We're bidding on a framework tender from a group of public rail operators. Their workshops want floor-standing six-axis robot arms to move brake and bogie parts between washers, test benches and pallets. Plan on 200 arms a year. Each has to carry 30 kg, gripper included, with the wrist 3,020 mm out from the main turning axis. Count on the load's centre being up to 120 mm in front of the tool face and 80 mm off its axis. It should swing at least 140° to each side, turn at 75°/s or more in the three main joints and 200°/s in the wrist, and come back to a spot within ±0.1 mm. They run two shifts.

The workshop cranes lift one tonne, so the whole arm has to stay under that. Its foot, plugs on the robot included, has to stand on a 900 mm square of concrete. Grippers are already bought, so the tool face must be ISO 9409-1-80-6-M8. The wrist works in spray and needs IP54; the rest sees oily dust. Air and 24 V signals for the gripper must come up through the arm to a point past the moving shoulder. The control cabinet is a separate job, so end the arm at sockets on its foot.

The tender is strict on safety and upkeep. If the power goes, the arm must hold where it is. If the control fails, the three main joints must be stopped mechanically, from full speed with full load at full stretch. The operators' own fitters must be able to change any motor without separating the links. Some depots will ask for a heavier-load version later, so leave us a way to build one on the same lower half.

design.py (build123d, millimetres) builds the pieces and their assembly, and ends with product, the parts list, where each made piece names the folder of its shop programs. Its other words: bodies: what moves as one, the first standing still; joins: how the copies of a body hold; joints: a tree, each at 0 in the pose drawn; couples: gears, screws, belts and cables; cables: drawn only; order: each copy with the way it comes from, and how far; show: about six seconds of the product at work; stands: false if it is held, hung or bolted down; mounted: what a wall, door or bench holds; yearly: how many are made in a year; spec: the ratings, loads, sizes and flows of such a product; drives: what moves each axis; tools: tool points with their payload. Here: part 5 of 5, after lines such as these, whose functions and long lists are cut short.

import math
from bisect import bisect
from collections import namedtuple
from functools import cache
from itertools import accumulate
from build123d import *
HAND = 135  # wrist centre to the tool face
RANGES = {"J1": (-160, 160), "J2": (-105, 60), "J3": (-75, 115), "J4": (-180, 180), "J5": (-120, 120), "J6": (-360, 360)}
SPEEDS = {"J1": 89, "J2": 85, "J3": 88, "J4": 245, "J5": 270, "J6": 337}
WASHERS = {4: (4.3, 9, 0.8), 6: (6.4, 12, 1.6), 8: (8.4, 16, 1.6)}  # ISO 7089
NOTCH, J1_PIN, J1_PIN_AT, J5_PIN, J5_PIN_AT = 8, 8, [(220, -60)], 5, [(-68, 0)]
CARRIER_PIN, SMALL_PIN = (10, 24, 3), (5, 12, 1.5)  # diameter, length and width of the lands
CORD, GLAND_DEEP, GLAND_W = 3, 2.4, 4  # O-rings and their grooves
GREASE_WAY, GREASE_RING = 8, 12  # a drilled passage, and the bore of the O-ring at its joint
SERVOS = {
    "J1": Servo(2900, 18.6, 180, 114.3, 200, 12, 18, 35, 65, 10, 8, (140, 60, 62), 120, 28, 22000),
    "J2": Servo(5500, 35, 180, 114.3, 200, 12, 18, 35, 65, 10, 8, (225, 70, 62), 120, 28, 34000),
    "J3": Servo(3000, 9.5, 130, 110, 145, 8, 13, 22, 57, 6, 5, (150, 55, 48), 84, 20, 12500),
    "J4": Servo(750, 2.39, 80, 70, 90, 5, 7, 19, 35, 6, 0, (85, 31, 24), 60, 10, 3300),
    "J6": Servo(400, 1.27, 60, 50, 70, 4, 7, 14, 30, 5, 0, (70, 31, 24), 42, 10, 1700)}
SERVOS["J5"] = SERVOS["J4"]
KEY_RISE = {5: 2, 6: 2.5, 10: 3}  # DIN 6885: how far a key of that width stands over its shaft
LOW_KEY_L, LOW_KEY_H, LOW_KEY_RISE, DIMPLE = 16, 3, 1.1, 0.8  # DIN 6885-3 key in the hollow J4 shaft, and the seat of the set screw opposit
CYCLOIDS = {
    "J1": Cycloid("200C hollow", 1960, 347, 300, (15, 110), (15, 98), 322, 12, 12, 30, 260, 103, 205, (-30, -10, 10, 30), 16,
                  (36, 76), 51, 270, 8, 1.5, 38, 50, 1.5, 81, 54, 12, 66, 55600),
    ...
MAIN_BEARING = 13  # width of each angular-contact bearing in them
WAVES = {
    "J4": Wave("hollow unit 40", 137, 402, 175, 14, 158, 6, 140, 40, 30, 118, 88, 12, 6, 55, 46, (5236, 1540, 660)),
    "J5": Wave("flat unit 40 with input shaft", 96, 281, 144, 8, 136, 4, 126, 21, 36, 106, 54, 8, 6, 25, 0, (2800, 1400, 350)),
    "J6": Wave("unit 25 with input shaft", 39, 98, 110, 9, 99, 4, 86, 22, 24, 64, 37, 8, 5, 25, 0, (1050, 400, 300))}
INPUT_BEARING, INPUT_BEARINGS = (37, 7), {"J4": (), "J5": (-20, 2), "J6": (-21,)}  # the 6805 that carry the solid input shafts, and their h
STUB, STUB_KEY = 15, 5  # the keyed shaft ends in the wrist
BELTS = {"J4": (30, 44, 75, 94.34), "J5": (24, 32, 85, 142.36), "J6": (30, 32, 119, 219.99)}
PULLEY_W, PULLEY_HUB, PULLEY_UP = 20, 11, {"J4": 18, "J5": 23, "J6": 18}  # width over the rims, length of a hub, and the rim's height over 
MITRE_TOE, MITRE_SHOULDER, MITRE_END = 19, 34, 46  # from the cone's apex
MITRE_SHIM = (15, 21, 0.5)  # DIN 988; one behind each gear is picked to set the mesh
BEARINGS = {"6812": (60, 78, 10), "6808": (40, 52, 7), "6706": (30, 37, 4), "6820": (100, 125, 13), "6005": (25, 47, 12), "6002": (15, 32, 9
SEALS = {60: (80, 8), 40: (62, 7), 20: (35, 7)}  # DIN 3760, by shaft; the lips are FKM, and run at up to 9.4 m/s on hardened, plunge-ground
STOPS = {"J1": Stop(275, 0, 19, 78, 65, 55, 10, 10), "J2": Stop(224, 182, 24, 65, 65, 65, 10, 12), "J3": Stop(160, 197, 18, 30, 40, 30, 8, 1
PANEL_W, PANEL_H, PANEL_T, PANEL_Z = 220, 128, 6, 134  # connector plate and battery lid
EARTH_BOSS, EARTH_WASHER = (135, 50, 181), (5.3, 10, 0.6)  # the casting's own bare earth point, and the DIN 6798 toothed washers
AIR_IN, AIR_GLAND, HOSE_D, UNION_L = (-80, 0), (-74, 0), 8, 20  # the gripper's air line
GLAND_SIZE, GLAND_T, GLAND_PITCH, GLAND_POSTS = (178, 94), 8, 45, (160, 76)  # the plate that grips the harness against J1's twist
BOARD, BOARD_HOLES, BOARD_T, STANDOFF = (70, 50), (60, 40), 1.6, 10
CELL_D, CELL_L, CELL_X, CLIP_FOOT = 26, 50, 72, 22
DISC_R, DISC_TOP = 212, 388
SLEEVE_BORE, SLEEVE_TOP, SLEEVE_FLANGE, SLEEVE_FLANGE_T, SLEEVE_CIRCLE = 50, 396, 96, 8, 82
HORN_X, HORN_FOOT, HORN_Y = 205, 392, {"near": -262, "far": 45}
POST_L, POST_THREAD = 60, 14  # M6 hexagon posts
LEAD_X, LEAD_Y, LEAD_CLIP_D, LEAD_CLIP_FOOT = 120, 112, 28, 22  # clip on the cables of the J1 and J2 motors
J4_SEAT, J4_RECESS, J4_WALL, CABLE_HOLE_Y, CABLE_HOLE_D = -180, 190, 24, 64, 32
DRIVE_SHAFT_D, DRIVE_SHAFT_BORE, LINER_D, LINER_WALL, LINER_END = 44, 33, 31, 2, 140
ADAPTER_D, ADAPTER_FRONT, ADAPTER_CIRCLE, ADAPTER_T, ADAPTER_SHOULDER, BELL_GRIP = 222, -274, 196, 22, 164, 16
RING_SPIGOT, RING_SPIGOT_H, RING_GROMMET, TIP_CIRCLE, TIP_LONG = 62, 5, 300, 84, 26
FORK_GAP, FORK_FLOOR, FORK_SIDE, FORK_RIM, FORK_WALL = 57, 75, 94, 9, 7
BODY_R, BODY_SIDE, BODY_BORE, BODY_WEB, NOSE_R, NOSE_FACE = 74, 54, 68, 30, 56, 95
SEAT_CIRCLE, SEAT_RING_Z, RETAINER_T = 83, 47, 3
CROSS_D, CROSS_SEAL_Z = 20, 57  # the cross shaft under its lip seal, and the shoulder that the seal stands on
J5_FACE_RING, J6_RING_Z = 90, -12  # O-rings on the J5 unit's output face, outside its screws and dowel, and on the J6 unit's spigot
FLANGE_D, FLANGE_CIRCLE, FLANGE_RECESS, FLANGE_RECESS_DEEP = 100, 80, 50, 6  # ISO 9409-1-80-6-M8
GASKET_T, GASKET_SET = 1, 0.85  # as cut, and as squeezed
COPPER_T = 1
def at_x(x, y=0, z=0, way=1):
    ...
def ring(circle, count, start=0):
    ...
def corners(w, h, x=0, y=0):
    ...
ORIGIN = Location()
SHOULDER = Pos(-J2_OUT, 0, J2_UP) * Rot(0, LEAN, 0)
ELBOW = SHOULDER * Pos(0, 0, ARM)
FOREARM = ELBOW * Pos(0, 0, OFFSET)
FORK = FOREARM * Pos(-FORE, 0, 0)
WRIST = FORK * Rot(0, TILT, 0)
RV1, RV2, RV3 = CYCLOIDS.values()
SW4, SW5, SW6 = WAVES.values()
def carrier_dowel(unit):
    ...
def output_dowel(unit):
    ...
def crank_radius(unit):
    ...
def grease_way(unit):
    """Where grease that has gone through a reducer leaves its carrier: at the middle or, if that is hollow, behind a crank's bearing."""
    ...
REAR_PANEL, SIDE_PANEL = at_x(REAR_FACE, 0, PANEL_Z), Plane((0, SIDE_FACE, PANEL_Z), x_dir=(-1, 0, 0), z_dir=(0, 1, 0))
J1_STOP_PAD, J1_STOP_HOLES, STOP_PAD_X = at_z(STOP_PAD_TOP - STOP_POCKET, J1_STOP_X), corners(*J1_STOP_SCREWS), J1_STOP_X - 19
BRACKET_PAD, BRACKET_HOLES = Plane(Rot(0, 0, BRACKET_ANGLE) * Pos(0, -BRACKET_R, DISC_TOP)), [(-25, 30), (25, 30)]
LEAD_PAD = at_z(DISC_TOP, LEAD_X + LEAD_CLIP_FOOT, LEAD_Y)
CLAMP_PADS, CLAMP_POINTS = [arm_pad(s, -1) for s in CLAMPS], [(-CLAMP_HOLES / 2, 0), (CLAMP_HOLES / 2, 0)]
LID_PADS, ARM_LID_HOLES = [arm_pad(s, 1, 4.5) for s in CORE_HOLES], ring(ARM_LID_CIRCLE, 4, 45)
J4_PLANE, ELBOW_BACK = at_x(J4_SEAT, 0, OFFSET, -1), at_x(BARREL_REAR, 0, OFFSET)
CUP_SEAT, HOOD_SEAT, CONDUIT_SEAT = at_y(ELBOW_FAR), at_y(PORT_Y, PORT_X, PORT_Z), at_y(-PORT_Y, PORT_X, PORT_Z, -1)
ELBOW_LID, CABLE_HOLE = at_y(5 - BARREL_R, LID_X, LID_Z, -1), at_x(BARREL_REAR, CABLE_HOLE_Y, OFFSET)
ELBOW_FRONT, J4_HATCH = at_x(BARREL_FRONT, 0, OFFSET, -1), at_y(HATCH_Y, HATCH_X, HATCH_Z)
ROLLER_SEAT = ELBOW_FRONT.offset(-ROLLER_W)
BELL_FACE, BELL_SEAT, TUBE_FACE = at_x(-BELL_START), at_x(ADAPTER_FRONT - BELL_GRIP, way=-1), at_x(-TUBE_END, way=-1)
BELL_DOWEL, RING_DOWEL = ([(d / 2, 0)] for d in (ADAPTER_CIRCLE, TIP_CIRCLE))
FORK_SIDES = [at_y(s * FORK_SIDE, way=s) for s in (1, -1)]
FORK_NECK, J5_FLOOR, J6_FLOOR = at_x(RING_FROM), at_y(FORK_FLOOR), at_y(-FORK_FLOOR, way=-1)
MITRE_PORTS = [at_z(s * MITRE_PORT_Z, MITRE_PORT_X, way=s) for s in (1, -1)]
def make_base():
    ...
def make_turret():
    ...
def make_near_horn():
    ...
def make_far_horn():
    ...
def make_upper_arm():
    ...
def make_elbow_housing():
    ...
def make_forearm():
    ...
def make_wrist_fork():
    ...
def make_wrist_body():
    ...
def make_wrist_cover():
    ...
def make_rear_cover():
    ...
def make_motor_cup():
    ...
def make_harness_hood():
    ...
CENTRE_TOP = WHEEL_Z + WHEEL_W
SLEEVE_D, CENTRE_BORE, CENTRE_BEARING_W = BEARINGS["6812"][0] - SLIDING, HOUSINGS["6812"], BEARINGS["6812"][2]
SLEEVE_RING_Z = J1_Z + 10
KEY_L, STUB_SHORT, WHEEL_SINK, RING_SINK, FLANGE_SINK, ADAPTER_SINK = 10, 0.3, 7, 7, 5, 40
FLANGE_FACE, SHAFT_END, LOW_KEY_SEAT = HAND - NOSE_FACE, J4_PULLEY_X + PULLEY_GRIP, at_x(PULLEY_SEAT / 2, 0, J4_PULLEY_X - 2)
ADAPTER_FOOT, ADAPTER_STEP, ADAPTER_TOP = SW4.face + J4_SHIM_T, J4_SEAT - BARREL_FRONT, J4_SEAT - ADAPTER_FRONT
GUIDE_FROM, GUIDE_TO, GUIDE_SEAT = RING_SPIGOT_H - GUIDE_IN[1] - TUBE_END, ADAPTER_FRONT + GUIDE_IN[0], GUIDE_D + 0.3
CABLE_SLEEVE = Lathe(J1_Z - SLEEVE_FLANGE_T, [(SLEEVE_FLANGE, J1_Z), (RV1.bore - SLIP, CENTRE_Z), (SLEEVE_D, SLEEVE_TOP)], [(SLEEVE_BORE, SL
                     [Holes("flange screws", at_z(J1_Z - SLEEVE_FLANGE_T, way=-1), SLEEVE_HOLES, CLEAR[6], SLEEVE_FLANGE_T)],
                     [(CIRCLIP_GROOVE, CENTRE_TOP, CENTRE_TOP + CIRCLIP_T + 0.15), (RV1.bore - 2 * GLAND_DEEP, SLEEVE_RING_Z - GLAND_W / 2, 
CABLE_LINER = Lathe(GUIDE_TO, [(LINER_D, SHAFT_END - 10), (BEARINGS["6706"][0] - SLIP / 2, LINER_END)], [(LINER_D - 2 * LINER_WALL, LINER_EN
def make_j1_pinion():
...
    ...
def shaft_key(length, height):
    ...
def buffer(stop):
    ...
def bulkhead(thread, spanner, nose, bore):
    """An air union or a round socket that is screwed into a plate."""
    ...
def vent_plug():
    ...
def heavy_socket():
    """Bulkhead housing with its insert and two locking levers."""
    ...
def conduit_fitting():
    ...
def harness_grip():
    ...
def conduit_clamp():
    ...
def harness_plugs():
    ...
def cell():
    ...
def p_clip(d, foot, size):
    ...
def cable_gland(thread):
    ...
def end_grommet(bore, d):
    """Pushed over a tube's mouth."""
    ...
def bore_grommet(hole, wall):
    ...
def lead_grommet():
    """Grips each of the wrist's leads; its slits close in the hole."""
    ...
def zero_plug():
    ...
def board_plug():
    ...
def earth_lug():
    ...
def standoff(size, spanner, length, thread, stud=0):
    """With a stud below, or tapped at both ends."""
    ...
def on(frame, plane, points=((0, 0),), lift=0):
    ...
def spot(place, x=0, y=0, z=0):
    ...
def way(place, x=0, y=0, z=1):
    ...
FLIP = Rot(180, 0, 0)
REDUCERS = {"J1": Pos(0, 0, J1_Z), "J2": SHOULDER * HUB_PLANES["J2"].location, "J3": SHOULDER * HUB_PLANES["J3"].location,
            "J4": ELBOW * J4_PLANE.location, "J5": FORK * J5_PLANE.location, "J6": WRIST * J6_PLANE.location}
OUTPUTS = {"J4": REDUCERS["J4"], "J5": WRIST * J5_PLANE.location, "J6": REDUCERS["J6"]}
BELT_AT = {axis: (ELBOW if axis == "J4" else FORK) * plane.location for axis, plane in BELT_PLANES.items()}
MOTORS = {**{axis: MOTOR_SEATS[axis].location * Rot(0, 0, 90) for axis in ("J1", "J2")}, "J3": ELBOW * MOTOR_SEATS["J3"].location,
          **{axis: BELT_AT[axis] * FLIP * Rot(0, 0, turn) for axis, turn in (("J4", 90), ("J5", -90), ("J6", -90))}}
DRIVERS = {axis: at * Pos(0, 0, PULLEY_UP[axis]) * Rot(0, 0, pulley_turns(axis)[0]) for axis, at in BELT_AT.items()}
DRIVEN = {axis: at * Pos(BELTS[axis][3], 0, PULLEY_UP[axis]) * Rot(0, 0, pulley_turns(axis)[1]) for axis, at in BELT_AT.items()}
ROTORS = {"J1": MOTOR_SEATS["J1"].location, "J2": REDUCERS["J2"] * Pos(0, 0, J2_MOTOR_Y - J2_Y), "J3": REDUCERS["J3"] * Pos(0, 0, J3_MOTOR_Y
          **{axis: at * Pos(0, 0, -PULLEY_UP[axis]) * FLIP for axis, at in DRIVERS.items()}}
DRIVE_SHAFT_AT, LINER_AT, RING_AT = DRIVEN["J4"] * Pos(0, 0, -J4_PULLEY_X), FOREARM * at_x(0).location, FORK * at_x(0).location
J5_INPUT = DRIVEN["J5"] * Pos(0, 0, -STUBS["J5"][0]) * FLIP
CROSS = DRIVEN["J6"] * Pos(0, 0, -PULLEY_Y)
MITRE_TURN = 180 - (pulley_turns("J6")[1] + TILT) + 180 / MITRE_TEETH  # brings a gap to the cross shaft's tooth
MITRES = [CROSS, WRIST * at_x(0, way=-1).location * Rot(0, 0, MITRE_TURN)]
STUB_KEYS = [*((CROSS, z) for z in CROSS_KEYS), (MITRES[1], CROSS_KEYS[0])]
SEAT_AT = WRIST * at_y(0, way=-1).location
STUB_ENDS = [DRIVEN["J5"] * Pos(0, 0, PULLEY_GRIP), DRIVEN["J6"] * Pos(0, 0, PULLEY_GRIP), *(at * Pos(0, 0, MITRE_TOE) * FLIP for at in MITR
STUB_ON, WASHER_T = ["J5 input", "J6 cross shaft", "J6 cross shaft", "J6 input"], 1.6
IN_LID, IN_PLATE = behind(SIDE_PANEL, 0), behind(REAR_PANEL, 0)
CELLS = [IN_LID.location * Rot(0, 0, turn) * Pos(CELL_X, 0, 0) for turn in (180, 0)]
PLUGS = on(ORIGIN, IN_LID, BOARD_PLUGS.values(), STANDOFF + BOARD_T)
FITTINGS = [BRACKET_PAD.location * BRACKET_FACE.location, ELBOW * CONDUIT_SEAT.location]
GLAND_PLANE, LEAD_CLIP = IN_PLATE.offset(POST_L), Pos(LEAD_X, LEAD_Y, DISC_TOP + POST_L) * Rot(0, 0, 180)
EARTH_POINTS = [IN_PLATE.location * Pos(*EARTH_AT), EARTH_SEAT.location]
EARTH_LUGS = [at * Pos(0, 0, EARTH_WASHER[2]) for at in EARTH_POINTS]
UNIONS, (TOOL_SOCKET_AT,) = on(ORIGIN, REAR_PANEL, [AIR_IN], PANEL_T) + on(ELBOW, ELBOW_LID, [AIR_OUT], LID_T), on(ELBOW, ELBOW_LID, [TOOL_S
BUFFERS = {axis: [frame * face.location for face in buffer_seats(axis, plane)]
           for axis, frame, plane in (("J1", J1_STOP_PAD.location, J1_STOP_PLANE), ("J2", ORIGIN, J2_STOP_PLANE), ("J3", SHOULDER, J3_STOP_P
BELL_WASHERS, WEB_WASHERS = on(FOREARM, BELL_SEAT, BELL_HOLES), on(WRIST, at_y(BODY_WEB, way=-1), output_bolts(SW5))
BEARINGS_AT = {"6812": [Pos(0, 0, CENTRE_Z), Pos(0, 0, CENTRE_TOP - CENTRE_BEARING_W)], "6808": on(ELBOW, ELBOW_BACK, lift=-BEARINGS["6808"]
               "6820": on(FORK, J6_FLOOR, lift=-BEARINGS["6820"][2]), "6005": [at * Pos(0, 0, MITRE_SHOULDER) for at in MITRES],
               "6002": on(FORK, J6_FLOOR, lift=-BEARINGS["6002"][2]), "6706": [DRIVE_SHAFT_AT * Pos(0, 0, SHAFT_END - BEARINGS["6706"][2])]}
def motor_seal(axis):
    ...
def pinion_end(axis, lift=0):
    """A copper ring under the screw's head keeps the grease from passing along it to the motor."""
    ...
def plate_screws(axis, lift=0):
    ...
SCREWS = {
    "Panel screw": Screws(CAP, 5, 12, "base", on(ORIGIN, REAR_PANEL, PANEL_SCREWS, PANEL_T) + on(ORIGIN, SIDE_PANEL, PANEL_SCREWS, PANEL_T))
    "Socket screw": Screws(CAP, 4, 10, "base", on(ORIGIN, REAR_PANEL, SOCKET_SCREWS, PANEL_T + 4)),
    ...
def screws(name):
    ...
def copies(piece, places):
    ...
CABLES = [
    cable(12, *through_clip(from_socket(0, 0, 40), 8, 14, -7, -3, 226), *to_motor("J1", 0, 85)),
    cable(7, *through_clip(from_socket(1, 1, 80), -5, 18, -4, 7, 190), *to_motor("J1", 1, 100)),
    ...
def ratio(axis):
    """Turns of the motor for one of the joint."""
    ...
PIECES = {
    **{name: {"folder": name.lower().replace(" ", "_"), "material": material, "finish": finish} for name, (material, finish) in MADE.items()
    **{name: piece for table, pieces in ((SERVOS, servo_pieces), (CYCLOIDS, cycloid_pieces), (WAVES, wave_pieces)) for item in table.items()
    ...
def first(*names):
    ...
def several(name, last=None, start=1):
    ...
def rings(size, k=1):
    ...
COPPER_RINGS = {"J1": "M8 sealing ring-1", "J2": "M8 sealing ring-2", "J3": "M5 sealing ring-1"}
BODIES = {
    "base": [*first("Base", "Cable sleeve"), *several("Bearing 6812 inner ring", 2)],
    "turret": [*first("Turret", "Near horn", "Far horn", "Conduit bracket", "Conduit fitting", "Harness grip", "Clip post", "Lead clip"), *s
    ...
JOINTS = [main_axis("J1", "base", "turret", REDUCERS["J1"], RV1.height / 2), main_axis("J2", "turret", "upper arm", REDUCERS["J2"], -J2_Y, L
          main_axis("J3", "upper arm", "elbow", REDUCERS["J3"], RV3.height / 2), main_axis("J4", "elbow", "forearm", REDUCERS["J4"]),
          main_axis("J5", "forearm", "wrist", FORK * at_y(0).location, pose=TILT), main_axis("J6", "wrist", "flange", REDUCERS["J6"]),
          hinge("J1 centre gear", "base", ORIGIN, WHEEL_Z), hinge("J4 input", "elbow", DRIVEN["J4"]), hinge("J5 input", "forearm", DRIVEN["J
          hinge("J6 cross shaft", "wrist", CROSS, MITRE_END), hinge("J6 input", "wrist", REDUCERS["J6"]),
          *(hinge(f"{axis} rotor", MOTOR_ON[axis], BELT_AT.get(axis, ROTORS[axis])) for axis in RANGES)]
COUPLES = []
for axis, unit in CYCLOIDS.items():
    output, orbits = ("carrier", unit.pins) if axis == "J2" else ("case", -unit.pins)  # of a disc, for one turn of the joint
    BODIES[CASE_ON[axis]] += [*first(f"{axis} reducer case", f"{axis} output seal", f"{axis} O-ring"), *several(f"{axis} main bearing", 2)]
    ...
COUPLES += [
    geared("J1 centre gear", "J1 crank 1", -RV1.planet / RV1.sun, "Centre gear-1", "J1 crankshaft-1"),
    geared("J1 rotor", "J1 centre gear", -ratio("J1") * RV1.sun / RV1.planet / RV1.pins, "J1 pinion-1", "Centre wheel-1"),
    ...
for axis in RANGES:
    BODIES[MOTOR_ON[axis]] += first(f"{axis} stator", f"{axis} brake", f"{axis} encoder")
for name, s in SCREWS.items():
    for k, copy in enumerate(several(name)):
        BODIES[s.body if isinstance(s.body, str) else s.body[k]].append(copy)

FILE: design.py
def drive(axis):
    """Torque at the joint: what the motor gives through the gearing, or what the reducer is rated for if that is less."""
    unit = CYCLOIDS.get(axis) or WAVES[axis]
    efficiency, limit = (0.8, 2.5 * unit.torque) if axis in CYCLOIDS else (0.7, unit.peak)
    given = SERVOS[axis].torque * ratio(axis) * efficiency
    return {"joint": axis, "by": first(f"{axis} stator", f"{axis} rotor"), "rated": int(min(given, unit.torque)), "peak": int(min(2.5 * given, limit)),
            "speed": SPEEDS[axis], "brake": True, **({"with": "J5"} if axis == "J6" else {})}


# Of each bearing only the ring that turns under its load is pressed; the other slides.
PRESSED = [("6812", 1, "outer", "Centre gear-1"), ("6812", 2, "outer", "Centre gear-1"), ("6808", 1, "inner", "Drive shaft-1"), ("6706", 1, "outer", "Drive shaft-1"),
           ("6820", 1, "inner", "Bearing seat-1"), ("6005", 1, "inner", "Mitre gear-1"), ("6005", 2, "inner", "Mitre gear-2"), ("6002", 1, "inner", "Cross shaft-1")]
JOINS = [*([f"Bearing {size} {side} ring-{k}", holder, "press"] for size, k, side, holder in PRESSED),
         *([copy, "Turret-1", "press"] for copy in several("Large oil seal", 3)), ["Small oil seal-1", "Elbow housing-1", "press"], ["Wrist oil seal-1", "Bearing seat-1", "press"],
         *([copy, holder, "press"] for copy, holder in zip(several("Carrier dowel", 3) + several("Forearm dowel", 3),
                                                          first("Base", "Upper arm", "Upper arm", "Forearm adapter", "Wrist ring", "Wrist ring"))),
         *([copy, holder, "press"] for copy, holder in zip(several("Output dowel", 3), first("Forearm adapter", "Wrist body", "Tool flange"))),
         *([f"{name} grommet-1", f"{holder}-1", "press"]
           for name, holder in (("Base", "Cable sleeve"), ("Sleeve", "Cable sleeve"), ("Elbow", "Elbow housing"), ("Liner", "Cable liner"), ("Ring", "Wrist ring"))),
         *([f"Harness grip-{k}", f"Conduit fitting-{k}", "press"] for k in (1, 2)), ["Zero plug-1", "Wrist fork-1", "press"],
         *([copy, "Forearm adapter-1", "glue"] for copy in first("Cable liner", "Cable guide")), *([copy, "Battery board-1", "solder"] for copy in several("Board plug", 3)),
         *([f"Cell clip-{k}", f"Backup cell-{k}", "clamp"] for k in (1, 2))]


# ================================================================ order of assembly
def put(side, travel, *lots):
    """One step for each lot, all from the same side. A lot is a list of copies, a group, a kind of screw, or a copy."""
    return [{"put": lot if isinstance(lot, list) else several(lot) if lot in SCREWS else [lot], "from": side, "travel": travel} for lot in lots]


def drive_in(name, places, start=1):
    """Each copy along its own axis."""
    return [step for k, at in enumerate(places, start) for step in put(way(at), 45, f"{name}-{k}")]


def group(name, start, *steps):
    return {"group": name, "steps": [{"put": start if isinstance(start, list) else [start]}, *steps]}


def motor(axis):
    return first(*(f"{axis} {part}" for part in ("stator", "rotor", "brake", "encoder")))


def reducer(axis):
    if axis in WAVES:
        return first(f"{axis} reducer housing", f"{axis} reducer output", f"{axis} wave generator") + [f"{axis} input bearing-{k + 1}" for k in range(len(INPUT_BEARINGS[axis]))]
    return [*first(*(f"{axis} {part}" for part in ("reducer case", "reducer carrier", "first disc", "second disc", "output seal"))),
            *several(f"{axis} crankshaft", 3), *several(f"{axis} main bearing", 2)]


def fit_main_motor(axis, seal):
    back = way(MOTORS[axis])
    return [group(f"{axis} motor", motor(axis), *put(-back, 90, f"{axis} pinion-1", COPPER_RINGS[axis], f"{axis} pinion screw")), *put(back, 400, seal, f"@{axis} motor", f"{axis} motor screw")]


def fit_main_reducer(axis):
    return [group(f"{axis} reducer", reducer(axis), *put(FAR, 90, f"{axis} O-ring-1")), *put(NEAR, 160, f"@{axis} reducer", f"{axis} case screw")]


def fit_belt_motor(axis, plate, k):
    out = way(BELT_AT[axis])
    return [group(f"{axis} motor", motor(axis), *put(out, 50, plate), *put(-out, 160, f"{axis} motor screw"), *put(out, 50, f"{axis} motor pulley-1"),
                  *put(way(DRIVERS[axis], -1, 0, 0), 30, f"Set screw-{k}")),
            *put(out, 190, f"@{axis} motor"),
            {"put": [f"{axis} belt-1"], "in_place": "wound"},  # hooked over the motor's pulley and slid on to the other; the motor is then drawn out with a spring balance, and clamped
            *put(out, 60, several("Plate washer", 4 * k, 4 * k - 3), f"{axis} plate screw")]


UP, DOWN, NEAR, FAR, REAR = Vector(0, 0, 1), Vector(0, 0, -1), Vector(0, -1, 0), Vector(0, 1, 0), Vector(1, 0, 0)
AHEAD, TOOLWARD = way(FOREARM, -1, 0, 0), way(WRIST, -1, 0, 0)
# The base is bolted on an open trestle, with room to work from below, and each link hangs from its eye bolts until its screws are tight.
# The wrist's leads are drawn from the elbow forward, small plugs first; J4, J5 and J6 are plugged through their hatches. The harness goes in before the covers, hood, hatch and
# connector plate close, and before the conduit's fittings are screwed down on their grips. J1 to J3 are filled to 85% with grease and run with their outlets open before these are
# plugged. Wiring and greasing are no steps here
ORDER = [
    {"put": ["Base-1"]},
    *put(UP, 120, "Stop block-1", "Stop block screw", "Carrier dowel-1", "Passage O-ring-1"), *drive_in("Buffer", BUFFERS["J1"]), *put(NEAR, 40, "Grease plug-7"),
    group("centre gear", "Centre gear-1", *put(UP, 40, "Centre wheel-1", "Wheel screw", rings("6812", 2)), *put(DOWN, 30, rings("6812"))),
    group("sleeve", "Cable sleeve-1", *put(UP, 190, "Sleeve O-ring-1"), *put(DOWN, 30, "Base grommet-1")),
    group("J1 reducer", reducer("J1"), *put(DOWN, 200, "@sleeve", "Sleeve screw"), *put(UP, 100, "J1 O-ring-1", "@centre gear", "Circlip-1")),
    group("turret", "Turret-1", *put(UP, 60, "Near horn-1", "Far horn-1"), *put(DOWN, 170, "Horn screw", "@J1 reducer", "J1 case screw"), *put(UP, 40, "Large oil seal-3")),
    *put(UP, 120, "@turret"), *put(DOWN, 80, "J1 carrier screw", "Earth washer-2", "Earth lug-2", "Earth screw-2"),
    *fit_main_motor("J1", "Large oil seal-1"),
    *put(UP, 60, several("Grease plug", 2), "Conduit bracket-1", "Bracket screw", "Sleeve grommet-1", "Clip post-1", "Lead clip-1", "Lead clip screw"),
    *put(way(FITTINGS[0]), 60, "Harness grip-1", "Conduit fitting-1", "Lower fitting screw"), *drive_in("J2 buffer", BUFFERS["J2"]),
    *fit_main_reducer("J2"), *put(FAR, 40, several("Grease plug", 4, 3)), *fit_main_motor("J2", "Large oil seal-2"),
    group("upper arm", "Upper arm-1", *put(FAR, 50, several("Carrier dowel", 3, 2), several("Passage O-ring", 3, 2)), *put(NEAR, 150, several("Grease plug", 9, 8)), *drive_in("J3 buffer", BUFFERS["J3"]),
          *(step for k, pad in enumerate(LID_PADS) for step in put(way(SHOULDER * pad.location), 30, f"Arm lid-{k + 1}", several("Arm lid screw", 4 * k + 4, 4 * k + 1))),
          *(step for k, pad in enumerate(CLAMP_PADS) for step in put(way(SHOULDER * pad.location), 90, f"Conduit clamp-{k + 1}", several("Clamp screw", 2 * k + 2, 2 * k + 1)))),
    *put(NEAR, 260, "@upper arm", "J2 carrier screw"),
    group("J4 reducer", reducer("J4"), *put(-AHEAD, 330, "Drive shaft-1", "Drive shaft screw")),
    group("elbow", "Elbow housing-1", *fit_main_reducer("J3"), *put(FAR, 140, several("Grease plug", 6, 5)), *fit_main_motor("J3", "Small oil seal-1"),
          *put(AHEAD, 400, "@J4 reducer", "J4 unit screw"), *put(AHEAD, 80, first("Forearm bearing inner ring", "Forearm bearing outer ring"), "Outer ring screw"),
          *put(-AHEAD, 60, rings("6808"), rings("6706"), "Elbow grommet-1"), *put(way(DRIVEN["J4"], 1, 0, 0), 20, "Low key-1"), *put(-AHEAD, 60, "Drive shaft pulley-1"),
          *put(way(DRIVEN["J4"], -1, 0, 0), 30, "Set screw-4"), *fit_belt_motor("J4", "Large motor plate-1", 1),
          *put(NEAR, 60, "Core lid-1", "Elbow lid screw", "Air union-2", "Tool socket-1", "Harness grip-2", "Conduit fitting-2", "Upper fitting screw")),
    *put(FAR, 100, "@elbow"), *put(NEAR, 180, "J3 carrier screw"),
    group("adapter", "Forearm adapter-1", *put(AHEAD, 30, "Forearm dowel-1"), *put(-AHEAD, 60, "Output dowel-1", "Cable liner-1"), *put(-AHEAD, 400, "J4 shim-1")),
    *put(AHEAD, 420, "@adapter"), *put(AHEAD, 90, "Inner ring screw", "J4 output screw", "Cable guide-1"), *put(-AHEAD, 30, "Liner grommet-1"),
    *put(AHEAD, 950, "Forearm-1"), *put(AHEAD, 90, several("Bell washer", 8), "Bell screw"), *put(way(FOREARM), 30, "Core plug"),
    group("ring", "Wrist ring-1", *put(-AHEAD, 20, "Forearm dowel-2"), *put(AHEAD, 20, "Forearm dowel-3")), *put(AHEAD, 50, "@ring", "Tip screw", "Ring grommet-1"),
    group("cross shaft", "Cross shaft-1", *put(FAR, 40, "Mitre shim-1"), *put(way(CROSS, 1, 0, 0), 20, "Key-1")),
    group("cross gear", "Mitre gear-1", *put(NEAR, 50, rings("6005"), "@cross shaft"), *put(FAR, 30, "End washer-3", "End screw-3")),
    group("bearing seat", "Bearing seat-1", *put(NEAR, 50, rings("6820")), *put(FAR, 90, "Seat O-ring-1", "Wrist oil seal-1", "@cross gear"), *put(NEAR, 50, rings("6002"), "Pulley spacer-1"),
          *put(way(CROSS, 1, 0, 0), 20, "Key-2")),
    group("J6 reducer", reducer("J6"), group("J6 gear", "Mitre gear-2", *put(TOOLWARD, 30, rings("6005", 2))), *put(-TOOLWARD, 80, "J6 O-ring-1", "Mitre shim-2"),
          *put(way(MITRES[1], 1, 0, 0), 20, "Key-3"), *put(-TOOLWARD, 50, "@J6 gear", "End washer-4", "End screw-4")),
    group("J5 reducer", reducer("J5"), *put(NEAR, 20, "J5 O-ring-1")),
    group("wrist body", "Wrist body-1", *put(FAR, 30, "Output dowel-2")), group("tool flange", "Tool flange-1", *put(-TOOLWARD, 20, "Output dowel-3")),
    group("wrist", "Wrist fork-1", *put(AHEAD, 200, "@wrist body"), *put(FAR, 80, "@J5 reducer", "J5 unit screw", "Wrist pulley-1", "End washer-1", "End screw-1"),
          *put(NEAR, 160, several("J5 output washer", SW5.bolts), "J5 output screw", "@bearing seat", "Bearing retainer-1", "Seat screw", "Wrist pulley-2", "End washer-2", "End screw-2"),
          *put(TOOLWARD, 110, "@J6 reducer", "J6 unit screw", "@tool flange", "Flange screw"), *drive_in("Grease plug", SCREWS["Grease plug"].places[9:], 10), *put(way(WRIST), 45, "Vent plug-1"),
          *fit_belt_motor("J5", "Large motor plate-2", 2), *fit_belt_motor("J6", "Small motor plate-1", 3)),
    *put(AHEAD, 60, "@wrist"), *drive_in("Neck screw", SCREWS["Neck screw"].places),
    *put(FAR, 50, "Wrist gasket-1", "Wrist cover-1", several("Wrist cover screw", 8)), *put(NEAR, 50, "Zero plug-1", "Wrist gasket-2", "Wrist cover-2", several("Wrist cover screw", 16, 9)),
    *put(FAR, 200, "Harness plugs-1", "Harness plug screw", "Arm lid-3", "Hatch screw", "Harness hood-1", "Hood screw", "Motor cup-1", "Cup screw"), *put(-AHEAD, 100, "Rear cover-1", "Rear cover screw"),
    group("board", "Battery board-1", *put(NEAR, 20, several("Board plug", 3))),
    *(group(f"cell {k}", f"Cell clip-{k}", *put(UP, 50, f"Backup cell-{k}")) for k in (1, 2)),
    group("battery lid", "Battery lid-1", *put(NEAR, 50, several("Standoff", 4), "@board", "Board screw", "@cell 1", "@cell 2", "Clip screw")),
    *put(FAR, 70, "@battery lid", several("Panel screw", 8, 5)),
    group("connector plate", "Connector plate-1", *put(REAR, 60, "Power socket-1", "Signal socket-1", "Socket screw", "Air union-1"),
          *put(-REAR, 40, "Earth washer-1", "Earth lug-1", "Earth screw-1", several("Gland post", 4)),
          *put(REAR, 60, several("Post screw", 4)), *put(-REAR, 50, "Gland plate-1", several("Post screw", 8, 5), several("M25 cable gland", 3), several("M20 cable gland", 4))),
    *put(REAR, 140, "@connector plate", several("Panel screw", 4))]


if __name__ == "__main__":
    assembly = Compound(children=[
        make_base(),  # Base-1
        REAR_PANEL.location * make_connector_plate(),  # Connector plate-1
        *copies(heavy_socket(), on(ORIGIN, REAR_PANEL, SOCKETS[:1], PANEL_T)),  # Power socket
        *copies(heavy_socket(), on(ORIGIN, REAR_PANEL, SOCKETS[1:], PANEL_T)),  # Signal socket
        *copies(tube(*EARTH_WASHER), EARTH_POINTS),  # Earth washer
        *copies(earth_lug(), EARTH_LUGS),  # Earth lug
        *copies(bulkhead(14, 17, 13, HOSE_D), UNIONS),  # Air union
        TOOL_SOCKET_AT * bulkhead(20, 24, 15, 10),  # Tool socket-1
        *copies(standoff(6, 10, POST_L, POST_THREAD), on(ORIGIN, IN_PLATE, POSTS)),  # Gland post
        GLAND_PLANE.location * make_gland_plate(),  # Gland plate-1
        *copies(cable_gland(25), on(ORIGIN, GLAND_PLANE, GLANDS[25], GLAND_T)),  # M25 cable gland
        *copies(cable_gland(20), on(ORIGIN, GLAND_PLANE, GLANDS[20], GLAND_T)),  # M20 cable gland
        SIDE_PANEL.location * make_battery_lid(),  # Battery lid-1
        *copies(standoff(3, 5.5, STANDOFF, 6, PANEL_T), on(ORIGIN, IN_LID, corners(*BOARD_HOLES))),  # Standoff
        IN_LID.offset(STANDOFF).location * make_battery_board(),  # Battery board-1
        *copies(board_plug(), PLUGS),  # Board plug
        *copies(cell(), CELLS),  # Backup cell
        *copies(p_clip(CELL_D, CLIP_FOOT, 4), CELLS),  # Cell clip
        J1_STOP_PAD.location * make_stop_block(),  # Stop block-1
        *copies(buffer(STOPS["J1"]), BUFFERS["J1"]),  # Buffer
        *copies(buffer(STOPS["J2"]), BUFFERS["J2"]),  # J2 buffer
        *copies(buffer(STOPS["J3"]), BUFFERS["J3"]),  # J3 buffer
        *copies(o_ring(GREASE_RING), [on(REDUCERS[axis], Plane.XY, grease_way(unit), -GLAND_DEEP / 2)[0] for axis, unit in CYCLOIDS.items()]),  # Passage O-ring
        make_cable_sleeve(),  # Cable sleeve-1
        Pos(0, 0, SLEEVE_RING_Z) * o_ring(o_ring_bore(RV1.bore)),  # Sleeve O-ring-1
        make_centre_gear(),  # Centre gear-1
        make_centre_wheel(),  # Centre wheel-1
        Pos(0, 0, CENTRE_TOP) * circlip(),  # Circlip-1
        make_turret(),  # Turret-1
        Pos(HORN_X, HORN_Y["near"], HORN_FOOT) * make_near_horn(),  # Near horn-1
        Pos(HORN_X, HORN_Y["far"], HORN_FOOT) * make_far_horn(),  # Far horn-1
        BRACKET_PAD.location * make_conduit_bracket(),  # Conduit bracket-1
        *copies(conduit_fitting(), FITTINGS),  # Conduit fitting
        *copies(harness_grip(), FITTINGS),  # Harness grip
        LEAD_PAD.location * standoff(6, 10, POST_L, POST_THREAD, 10),  # Clip post-1
        LEAD_CLIP * p_clip(LEAD_CLIP_D, LEAD_CLIP_FOOT, 6),  # Lead clip-1
        Pos(0, 0, SLEEVE_TOP) * end_grommet(SLEEVE_BORE, SLEEVE_D),  # Sleeve grommet-1
        LINER_AT * Pos(0, 0, LINER_END) * end_grommet(CABLE_LINER.inside[-1][0], CABLE_LINER.outside[-1][0]),  # Liner grommet-1
        ELBOW * CABLE_HOLE.location * lead_grommet(),  # Elbow grommet-1
        RING_AT * Pos(0, 0, RING_GROMMET) * Rot(0, 180, 0) * lead_grommet(),  # Ring grommet-1
        Pos(0, 0, CABLE_SLEEVE.start) * FLIP * bore_grommet(SLEEVE_BORE, 2),  # Base grommet-1
        *copies(lip_seal(60, *SEALS[60]), [motor_seal("J1"), motor_seal("J2"), Pos(0, 0, DISC_TOP - SEALS[60][1] - 1)]),  # Large oil seal
        motor_seal("J3") * lip_seal(40, *SEALS[40]),  # Small oil seal-1
        *copies(dowel(*CARRIER_PIN), [on(REDUCERS[axis], Plane.XY, carrier_dowel(unit))[0] for axis, unit in CYCLOIDS.items()]),  # Carrier dowel
        REDUCERS["J1"] * reducer_case(RV1),  # J1 reducer case-1
        REDUCERS["J1"] * reducer_carrier(RV1),  # J1 reducer carrier-1
        *copies(reducer_crank(RV1), on(REDUCERS["J1"], Plane.XY, ring(2 * crank_radius(RV1), 3))),  # J1 crankshaft
        REDUCERS["J1"] * reducer_disc(RV1, 1),  # J1 first disc-1
        REDUCERS["J1"] * reducer_disc(RV1, -1),  # J1 second disc-1
        *copies(main_bearing(RV1), [REDUCERS["J1"] * Pos(0, 0, z) for z in (RV1.discs[0] - MAIN_BEARING, RV1.discs[1])]),  # J1 main bearing
        REDUCERS["J1"] * Pos(0, 0, RV1.discs[0] - MAIN_BEARING) * FLIP * output_seal(RV1),  # J1 output seal-1
        REDUCERS["J1"] * Pos(0, 0, case_ring_z(RV1)) * o_ring(o_ring_bore(RV1.body)),  # J1 O-ring-1
        ROTORS["J1"] * make_j1_pinion(),  # J1 pinion-1

        REDUCERS["J2"] * reducer_case(RV2),  # J2 reducer case-1
        REDUCERS["J2"] * reducer_carrier(RV2),  # J2 reducer carrier-1
        *copies(reducer_crank(RV2), on(REDUCERS["J2"], Plane.XY, ring(2 * crank_radius(RV2), 3))),  # J2 crankshaft
        REDUCERS["J2"] * reducer_disc(RV2, 1),  # J2 first disc-1
        REDUCERS["J2"] * reducer_disc(RV2, -1),  # J2 second disc-1
        *copies(main_bearing(RV2), [REDUCERS["J2"] * Pos(0, 0, z) for z in (RV2.discs[0] - MAIN_BEARING, RV2.discs[1])]),  # J2 main bearing
        REDUCERS["J2"] * Pos(0, 0, RV2.discs[0] - MAIN_BEARING) * FLIP * output_seal(RV2),  # J2 output seal-1
        REDUCERS["J2"] * Pos(0, 0, case_ring_z(RV2)) * o_ring(o_ring_bore(RV2.body)),  # J2 O-ring-1
        ROTORS["J2"] * make_j2_pinion(),  # J2 pinion-1
        REDUCERS["J3"] * reducer_case(RV3),  # J3 reducer case-1
        REDUCERS["J3"] * reducer_carrier(RV3),  # J3 reducer carrier-1
        *copies(reducer_crank(RV3), on(REDUCERS["J3"], Plane.XY, ring(2 * crank_radius(RV3), 3))),  # J3 crankshaft
        REDUCERS["J3"] * reducer_disc(RV3, 1),  # J3 first disc-1
        REDUCERS["J3"] * reducer_disc(RV3, -1),  # J3 second disc-1
        *copies(main_bearing(RV3), [REDUCERS["J3"] * Pos(0, 0, z) for z in (RV3.discs[0] - MAIN_BEARING, RV3.discs[1])]),  # J3 main bearing
        REDUCERS["J3"] * Pos(0, 0, RV3.discs[0] - MAIN_BEARING) * FLIP * output_seal(RV3),  # J3 output seal-1
        REDUCERS["J3"] * Pos(0, 0, case_ring_z(RV3)) * o_ring(o_ring_bore(RV3.body)),  # J3 O-ring-1
        ROTORS["J3"] * make_j3_pinion(),  # J3 pinion-1
        *copies(tube(8.2, 12, COPPER_T), pinion_end("J1") + pinion_end("J2")),  # M8 sealing ring
        *copies(tube(5.2, 9, COPPER_T), pinion_end("J3")),  # M5 sealing ring
        *copies(tube(*WASHERS[4]), [p for axis in BELTS for p in plate_screws(axis)]),  # Plate washer
        *copies(tube(*WASHERS[6]), WEB_WASHERS),  # J5 output washer
        *copies(tube(*WASHERS[8]), BELL_WASHERS),  # Bell washer
        MOTORS["J1"] * stator(SERVOS["J1"]),  # J1 stator-1
        ROTORS["J1"] * rotor(SERVOS["J1"]),  # J1 rotor-1
        MOTORS["J1"] * brake(SERVOS["J1"]),  # J1 brake-1
        MOTORS["J1"] * encoder(SERVOS["J1"]),  # J1 encoder-1
        MOTORS["J2"] * stator(SERVOS["J2"]),  # J2 stator-1
        ROTORS["J2"] * rotor(SERVOS["J2"]),  # J2 rotor-1
        MOTORS["J2"] * brake(SERVOS["J2"]),  # J2 brake-1
        MOTORS["J2"] * encoder(SERVOS["J2"]),  # J2 encoder-1
        MOTORS["J3"] * stator(SERVOS["J3"]),  # J3 stator-1
        ROTORS["J3"] * rotor(SERVOS["J3"]),  # J3 rotor-1
        MOTORS["J3"] * brake(SERVOS["J3"]),  # J3 brake-1
        MOTORS["J3"] * encoder(SERVOS["J3"]),  # J3 encoder-1
        MOTORS["J4"] * stator(SERVOS["J4"]),  # J4 stator-1
        ROTORS["J4"] * rotor(SERVOS["J4"]),  # J4 rotor-1
        MOTORS["J4"] * brake(SERVOS["J4"]),  # J4 brake-1
        MOTORS["J4"] * encoder(SERVOS["J4"]),  # J4 encoder-1
        MOTORS["J5"] * stator(SERVOS["J5"]),  # J5 stator-1
        ROTORS["J5"] * rotor(SERVOS["J5"]),  # J5 rotor-1
        MOTORS["J5"] * brake(SERVOS["J5"]),  # J5 brake-1
        MOTORS["J5"] * encoder(SERVOS["J5"]),  # J5 encoder-1
        MOTORS["J6"] * stator(SERVOS["J6"]),  # J6 stator-1
        ROTORS["J6"] * rotor(SERVOS["J6"]),  # J6 rotor-1
        MOTORS["J6"] * brake(SERVOS["J6"]),  # J6 brake-1
        MOTORS["J6"] * encoder(SERVOS["J6"]),  # J6 encoder-1
        SHOULDER * make_upper_arm(),  # Upper arm-1
        *copies(make_arm_lid(), [*(SHOULDER * pad.location for pad in LID_PADS), ELBOW * J4_HATCH.location]),  # Arm lid
        *copies(conduit_clamp(), [SHOULDER * pad.location for pad in CLAMP_PADS]),  # Conduit clamp
        ELBOW * make_elbow_housing(),  # Elbow housing-1
        ELBOW * ELBOW_LID.location * make_core_lid(),  # Core lid-1
        ELBOW * CUP_SEAT.location * make_motor_cup(),  # Motor cup-1
        ELBOW * HOOD_SEAT.location * make_harness_hood(),  # Harness hood-1
        ELBOW * HOOD_SEAT.location * harness_plugs(),  # Harness plugs-1
        ELBOW * ELBOW_BACK.location * make_rear_cover(),  # Rear cover-1
        REDUCERS["J4"] * wave_housing("J4"),  # J4 reducer housing-1
        REDUCERS["J4"] * wave_output("J4"),  # J4 reducer output-1
        DRIVE_SHAFT_AT * Pos(0, 0, J4_SEAT) * FLIP * wave_input("J4"),  # J4 wave generator-1
        BELT_AT["J4"] * belt("J4"),  # J4 belt-1
        DRIVERS["J4"] * motor_pulley("J4"),  # J4 motor pulley-1
        REDUCERS["J5"] * wave_housing("J5"),  # J5 reducer housing-1
        OUTPUTS["J5"] * wave_output("J5"),  # J5 reducer output-1
        J5_INPUT * wave_input("J5"),  # J5 wave generator-1
        *copies(tube(SW5.shaft, *INPUT_BEARING), [J5_INPUT * Pos(0, 0, z) for z in INPUT_BEARINGS["J5"]]),  # J5 input bearing
        BELT_AT["J5"] * belt("J5"),  # J5 belt-1
        DRIVERS["J5"] * motor_pulley("J5"),  # J5 motor pulley-1
        REDUCERS["J6"] * wave_housing("J6"),  # J6 reducer housing-1
        REDUCERS["J6"] * wave_output("J6"),  # J6 reducer output-1
        REDUCERS["J6"] * Rot(0, 0, MITRE_TURN) * wave_input("J6"),  # J6 wave generator-1
        *copies(tube(SW6.shaft, *INPUT_BEARING), [REDUCERS["J6"] * Pos(0, 0, z) for z in INPUT_BEARINGS["J6"]]),  # J6 input bearing
        *copies(dowel(*SMALL_PIN), [on(OUTPUTS[axis], Plane.XY, output_dowel(unit), ADAPTER_FOOT if axis == "J4" else unit.face)[0] * FLIP for axis, unit in WAVES.items()]),  # Output dowel
        BELT_AT["J6"] * belt("J6"),  # J6 belt-1
        DRIVERS["J6"] * motor_pulley("J6"),  # J6 motor pulley-1
        *copies(make_large_motor_plate(), [BELT_AT["J4"], BELT_AT["J5"]]),  # Large motor plate
        BELT_AT["J6"] * make_small_motor_plate(),  # Small motor plate-1
        DRIVE_SHAFT_AT * make_drive_shaft(),  # Drive shaft-1
        DRIVEN["J4"] * pulley(BELTS["J4"][1], BEARINGS["6808"][0], STUB_KEY, 56, PULLEY_UP["J4"], rise=LOW_KEY_RISE),  # Drive shaft pulley-1
        DRIVE_SHAFT_AT * LOW_KEY_SEAT.offset(LOW_KEY_RISE - LOW_KEY_H).location * shaft_key(LOW_KEY_L, LOW_KEY_H),  # Low key-1
        ELBOW * ROLLER_SEAT.location * roller_outer_ring(),  # Forearm bearing outer ring-1
        ELBOW * ROLLER_SEAT.location * roller_inner_ring(),  # Forearm bearing inner ring-1
        REDUCERS["J4"] * Pos(0, 0, SW4.face) * make_j4_shim(),  # J4 shim-1
        REDUCERS["J4"] * make_forearm_adapter(),  # Forearm adapter-1
        LINER_AT * make_cable_liner(),  # Cable liner-1
        LINER_AT * Pos(0, 0, GUIDE_FROM) * make_cable_guide(),  # Cable guide-1
        FOREARM * make_forearm(),  # Forearm-1
        RING_AT * make_wrist_ring(),  # Wrist ring-1
        *copies(dowel(*SMALL_PIN), [at * FLIP for at in on(FOREARM, at_x(ADAPTER_FRONT), BELL_DOWEL) + on(FOREARM, TUBE_FACE, RING_DOWEL) + on(FORK, FORK_NECK, RING_DOWEL)]),  # Forearm dowel
        FORK * make_wrist_fork(),  # Wrist fork-1
        on(FORK, J6_FLOOR, J5_PIN_AT)[0] * zero_plug(),  # Zero plug-1
        SEAT_AT * Pos(0, 0, FORK_FLOOR) * make_bearing_retainer(),  # Bearing retainer-1
        *copies(make_wrist_gasket(), [FORK * side.location for side in FORK_SIDES]),  # Wrist gasket
        *copies(make_wrist_cover(), [FORK * side.offset(GASKET_SET).location for side in FORK_SIDES]),  # Wrist cover
        *copies(pulley(BELTS["J5"][1], STUB, STUB_KEY), [DRIVEN["J5"], DRIVEN["J6"]]),  # Wrist pulley
        WRIST * make_wrist_body(),  # Wrist body-1
        SEAT_AT * make_bearing_seat(),  # Bearing seat-1
        SEAT_AT * Pos(0, 0, SEAT_RING_Z) * o_ring(o_ring_bore(BODY_BORE)),  # Seat O-ring-1
        SEAT_AT * Pos(0, 0, CROSS_SEAL_Z - SEALS[CROSS_D][1]) * lip_seal(CROSS_D, *SEALS[CROSS_D]),  # Wrist oil seal-1
        OUTPUTS["J5"] * Pos(0, 0, SW5.face - GLAND_DEEP / 2) * o_ring(J5_FACE_RING),  # J5 O-ring-1
        REDUCERS["J6"] * Pos(0, 0, J6_RING_Z) * o_ring(o_ring_bore(SW6.body)),  # J6 O-ring-1
        WRIST * MITRE_PORTS[0].location * vent_plug(),  # Vent plug-1
        CROSS * make_cross_shaft(),  # Cross shaft-1
        *copies(shaft_key(KEY_L, STUB_KEY), [at * at_x(STUB / 2 + KEY_RISE[STUB_KEY] - STUB_KEY, 0, z).location for at, z in STUB_KEYS]),  # Key
        *copies(tube(*MITRE_SHIM), [at * Pos(0, 0, MITRE_END) for at in MITRES]),  # Mitre shim
        CROSS * Pos(0, 0, FORK_FLOOR) * tube(STUB + 0.2, STUB + 5, PULLEY_UP["J6"]),  # Pulley spacer-1
        *copies(mitre_gear(), MITRES),  # Mitre gear
        *copies(tube(6.4, 18, WASHER_T), STUB_ENDS),  # End washer
        REDUCERS["J6"] * make_tool_flange(),  # Tool flange-1
        *copies(inner_ring("6812"), BEARINGS_AT["6812"]),  # Bearing 6812 inner ring
        *copies(outer_ring("6812"), BEARINGS_AT["6812"]),  # Bearing 6812 outer ring
        *copies(inner_ring("6808"), BEARINGS_AT["6808"]),  # Bearing 6808 inner ring
        *copies(outer_ring("6808"), BEARINGS_AT["6808"]),  # Bearing 6808 outer ring
        *copies(inner_ring("6706"), BEARINGS_AT["6706"]),  # Bearing 6706 inner ring
        *copies(outer_ring("6706"), BEARINGS_AT["6706"]),  # Bearing 6706 outer ring
        *copies(inner_ring("6820"), BEARINGS_AT["6820"]),  # Bearing 6820 inner ring
        *copies(outer_ring("6820"), BEARINGS_AT["6820"]),  # Bearing 6820 outer ring
        *copies(inner_ring("6005"), BEARINGS_AT["6005"]),  # Bearing 6005 inner ring
        *copies(outer_ring("6005"), BEARINGS_AT["6005"]),  # Bearing 6005 outer ring
        *copies(inner_ring("6002"), BEARINGS_AT["6002"]),  # Bearing 6002 inner ring
        *copies(outer_ring("6002"), BEARINGS_AT["6002"]),  # Bearing 6002 outer ring
        *screws("Panel screw"),  # Panel screw
        *screws("Socket screw"),  # Socket screw
        *screws("Post screw"),  # Post screw
        *screws("Earth screw"),  # Earth screw
        *screws("Board screw"),  # Board screw
        *screws("Clip screw"),  # Clip screw
        *screws("Stop block screw"),  # Stop block screw
        *screws("J1 carrier screw"),  # J1 carrier screw
        *screws("Sleeve screw"),  # Sleeve screw
        *screws("Wheel screw"),  # Wheel screw
        *screws("J1 case screw"),  # J1 case screw
        *screws("J2 case screw"),  # J2 case screw
        *screws("J3 case screw"),  # J3 case screw
        *screws("J1 motor screw"),  # J1 motor screw
        *screws("J2 motor screw"),  # J2 motor screw
        *screws("J3 motor screw"),  # J3 motor screw
        *screws("J4 motor screw"),  # J4 motor screw
        *screws("J5 motor screw"),  # J5 motor screw
        *screws("J6 motor screw"),  # J6 motor screw
        *screws("J1 pinion screw"),  # J1 pinion screw
        *screws("J2 pinion screw"),  # J2 pinion screw
        *screws("J3 pinion screw"),  # J3 pinion screw
        *screws("Horn screw"),  # Horn screw
        *screws("Bracket screw"),  # Bracket screw
        *screws("Lower fitting screw"),  # Lower fitting screw
        *screws("Upper fitting screw"),  # Upper fitting screw
        *screws("Lead clip screw"),  # Lead clip screw
        *screws("Grease plug"),  # Grease plug
        *screws("J2 carrier screw"),  # J2 carrier screw
        *screws("J3 carrier screw"),  # J3 carrier screw
        *screws("Clamp screw"),  # Clamp screw
        *screws("Arm lid screw"),  # Arm lid screw
        *screws("Elbow lid screw"),  # Elbow lid screw
        *screws("Hatch screw"),  # Hatch screw
        *screws("Cup screw"),  # Cup screw
        *screws("Hood screw"),  # Hood screw
        *screws("Harness plug screw"),  # Harness plug screw
        *screws("Rear cover screw"),  # Rear cover screw
        *screws("J4 plate screw"),  # J4 plate screw
        *screws("J5 plate screw"),  # J5 plate screw
        *screws("J6 plate screw"),  # J6 plate screw
        *screws("Set screw"),  # Set screw
        *screws("J4 unit screw"),  # J4 unit screw
        *screws("Drive shaft screw"),  # Drive shaft screw
        *screws("Outer ring screw"),  # Outer ring screw
        *screws("Inner ring screw"),  # Inner ring screw
        *screws("J4 output screw"),  # J4 output screw
        *screws("Bell screw"),  # Bell screw
        *screws("Core plug"),  # Core plug
        *screws("Tip screw"),  # Tip screw
        *screws("Neck screw"),  # Neck screw
        *screws("J5 unit screw"),  # J5 unit screw
        *screws("Wrist cover screw"),  # Wrist cover screw
        *screws("J5 output screw"),  # J5 output screw
        *screws("Seat screw"),  # Seat screw
        *screws("End screw"),  # End screw
        *screws("J6 unit screw"),  # J6 unit screw
        *screws("Flange screw"),  # Flange screw
    ])

product = {
    "name": "Six-axis industrial robot arm, 30 kg, 3020 mm",
    "yearly": 200,
    "pieces": PIECES, "bodies": BODIES, "joins": JOINS, "joints": JOINTS, "couples": COUPLES,
    "drives": [drive(axis) for axis in RANGES],
    "tools": [{"on": "Tool flange-1", "at": spot(WRIST, -HAND), "payload_kg": 30}],
    # Its stop buttons, on cabinet and pendant, cut the drives' torque and drop the brake relays. Rails at the base's sockets:
    #   motors, 3 x 400 V from each drive, power socket, rated / peak: J1 12 / 30 A, J2 21 / 45 A, J3 7 / 21 A, J4 and J5 2 / 6 A, J6 1.2 / 3.6 A;
    #   brakes, 24 V 4 A from the relay board, power socket, a pair in each motor's cable; earth, from the power socket to the lugs on plate and casting, and to each motor;
    #   encoders, 5 V 1 A and a data pair from each drive, signal socket; their 3.6 V backup, under 1 mA, from two cells by the battery board;
    #   gripper, 24 V 2 A and six signals from the cabinet's I/O board, signal socket, to the tool socket on the elbow.
    # Cables, as listed: J1 power (4 x 2.5 mm2) and encoder; J2 power (4 x 6 mm2) and encoder; power and signal harness for J3 to J6 up to the conduit;
    # the conduit with both in it; both on to the plugs under the hood; power and encoder of J3 (4 x 1.5 mm2), J4, J5 and J6 (4 x 0.75 mm2);
    # the two cells' leads and the backup pair, each of two cores; two earth straps; the gripper's air hose up to the conduit, and on to the elbow's lid; its lead to the tool socket.
    "cables": CABLES,
    "order": ORDER,
    "show": [{"move": {"J1": -40, "J2": -66, "J3": -15, "J5": -70}, "seconds": 1.5},
             {"move": {"J2": -30, "J3": 10, "J5": -115, "J6": 90}, "seconds": 1},
             {"move": {"J1": 70, "J4": 90, "J5": -35, "J6": -270}, "seconds": 1.5},
             {"move": {"J2": -75, "J3": 45, "J4": 0, "J5": 10}, "seconds": 1},
             {"move": {axis: 0 for axis in RANGES}, "seconds": 1.5}],
    "stands": False, "mounted": ["Base-1"],
    "spec": {"grams": 820000,
             "mates": [["Tool flange-1", f"PCD {FLANGE_CIRCLE}"]]}}
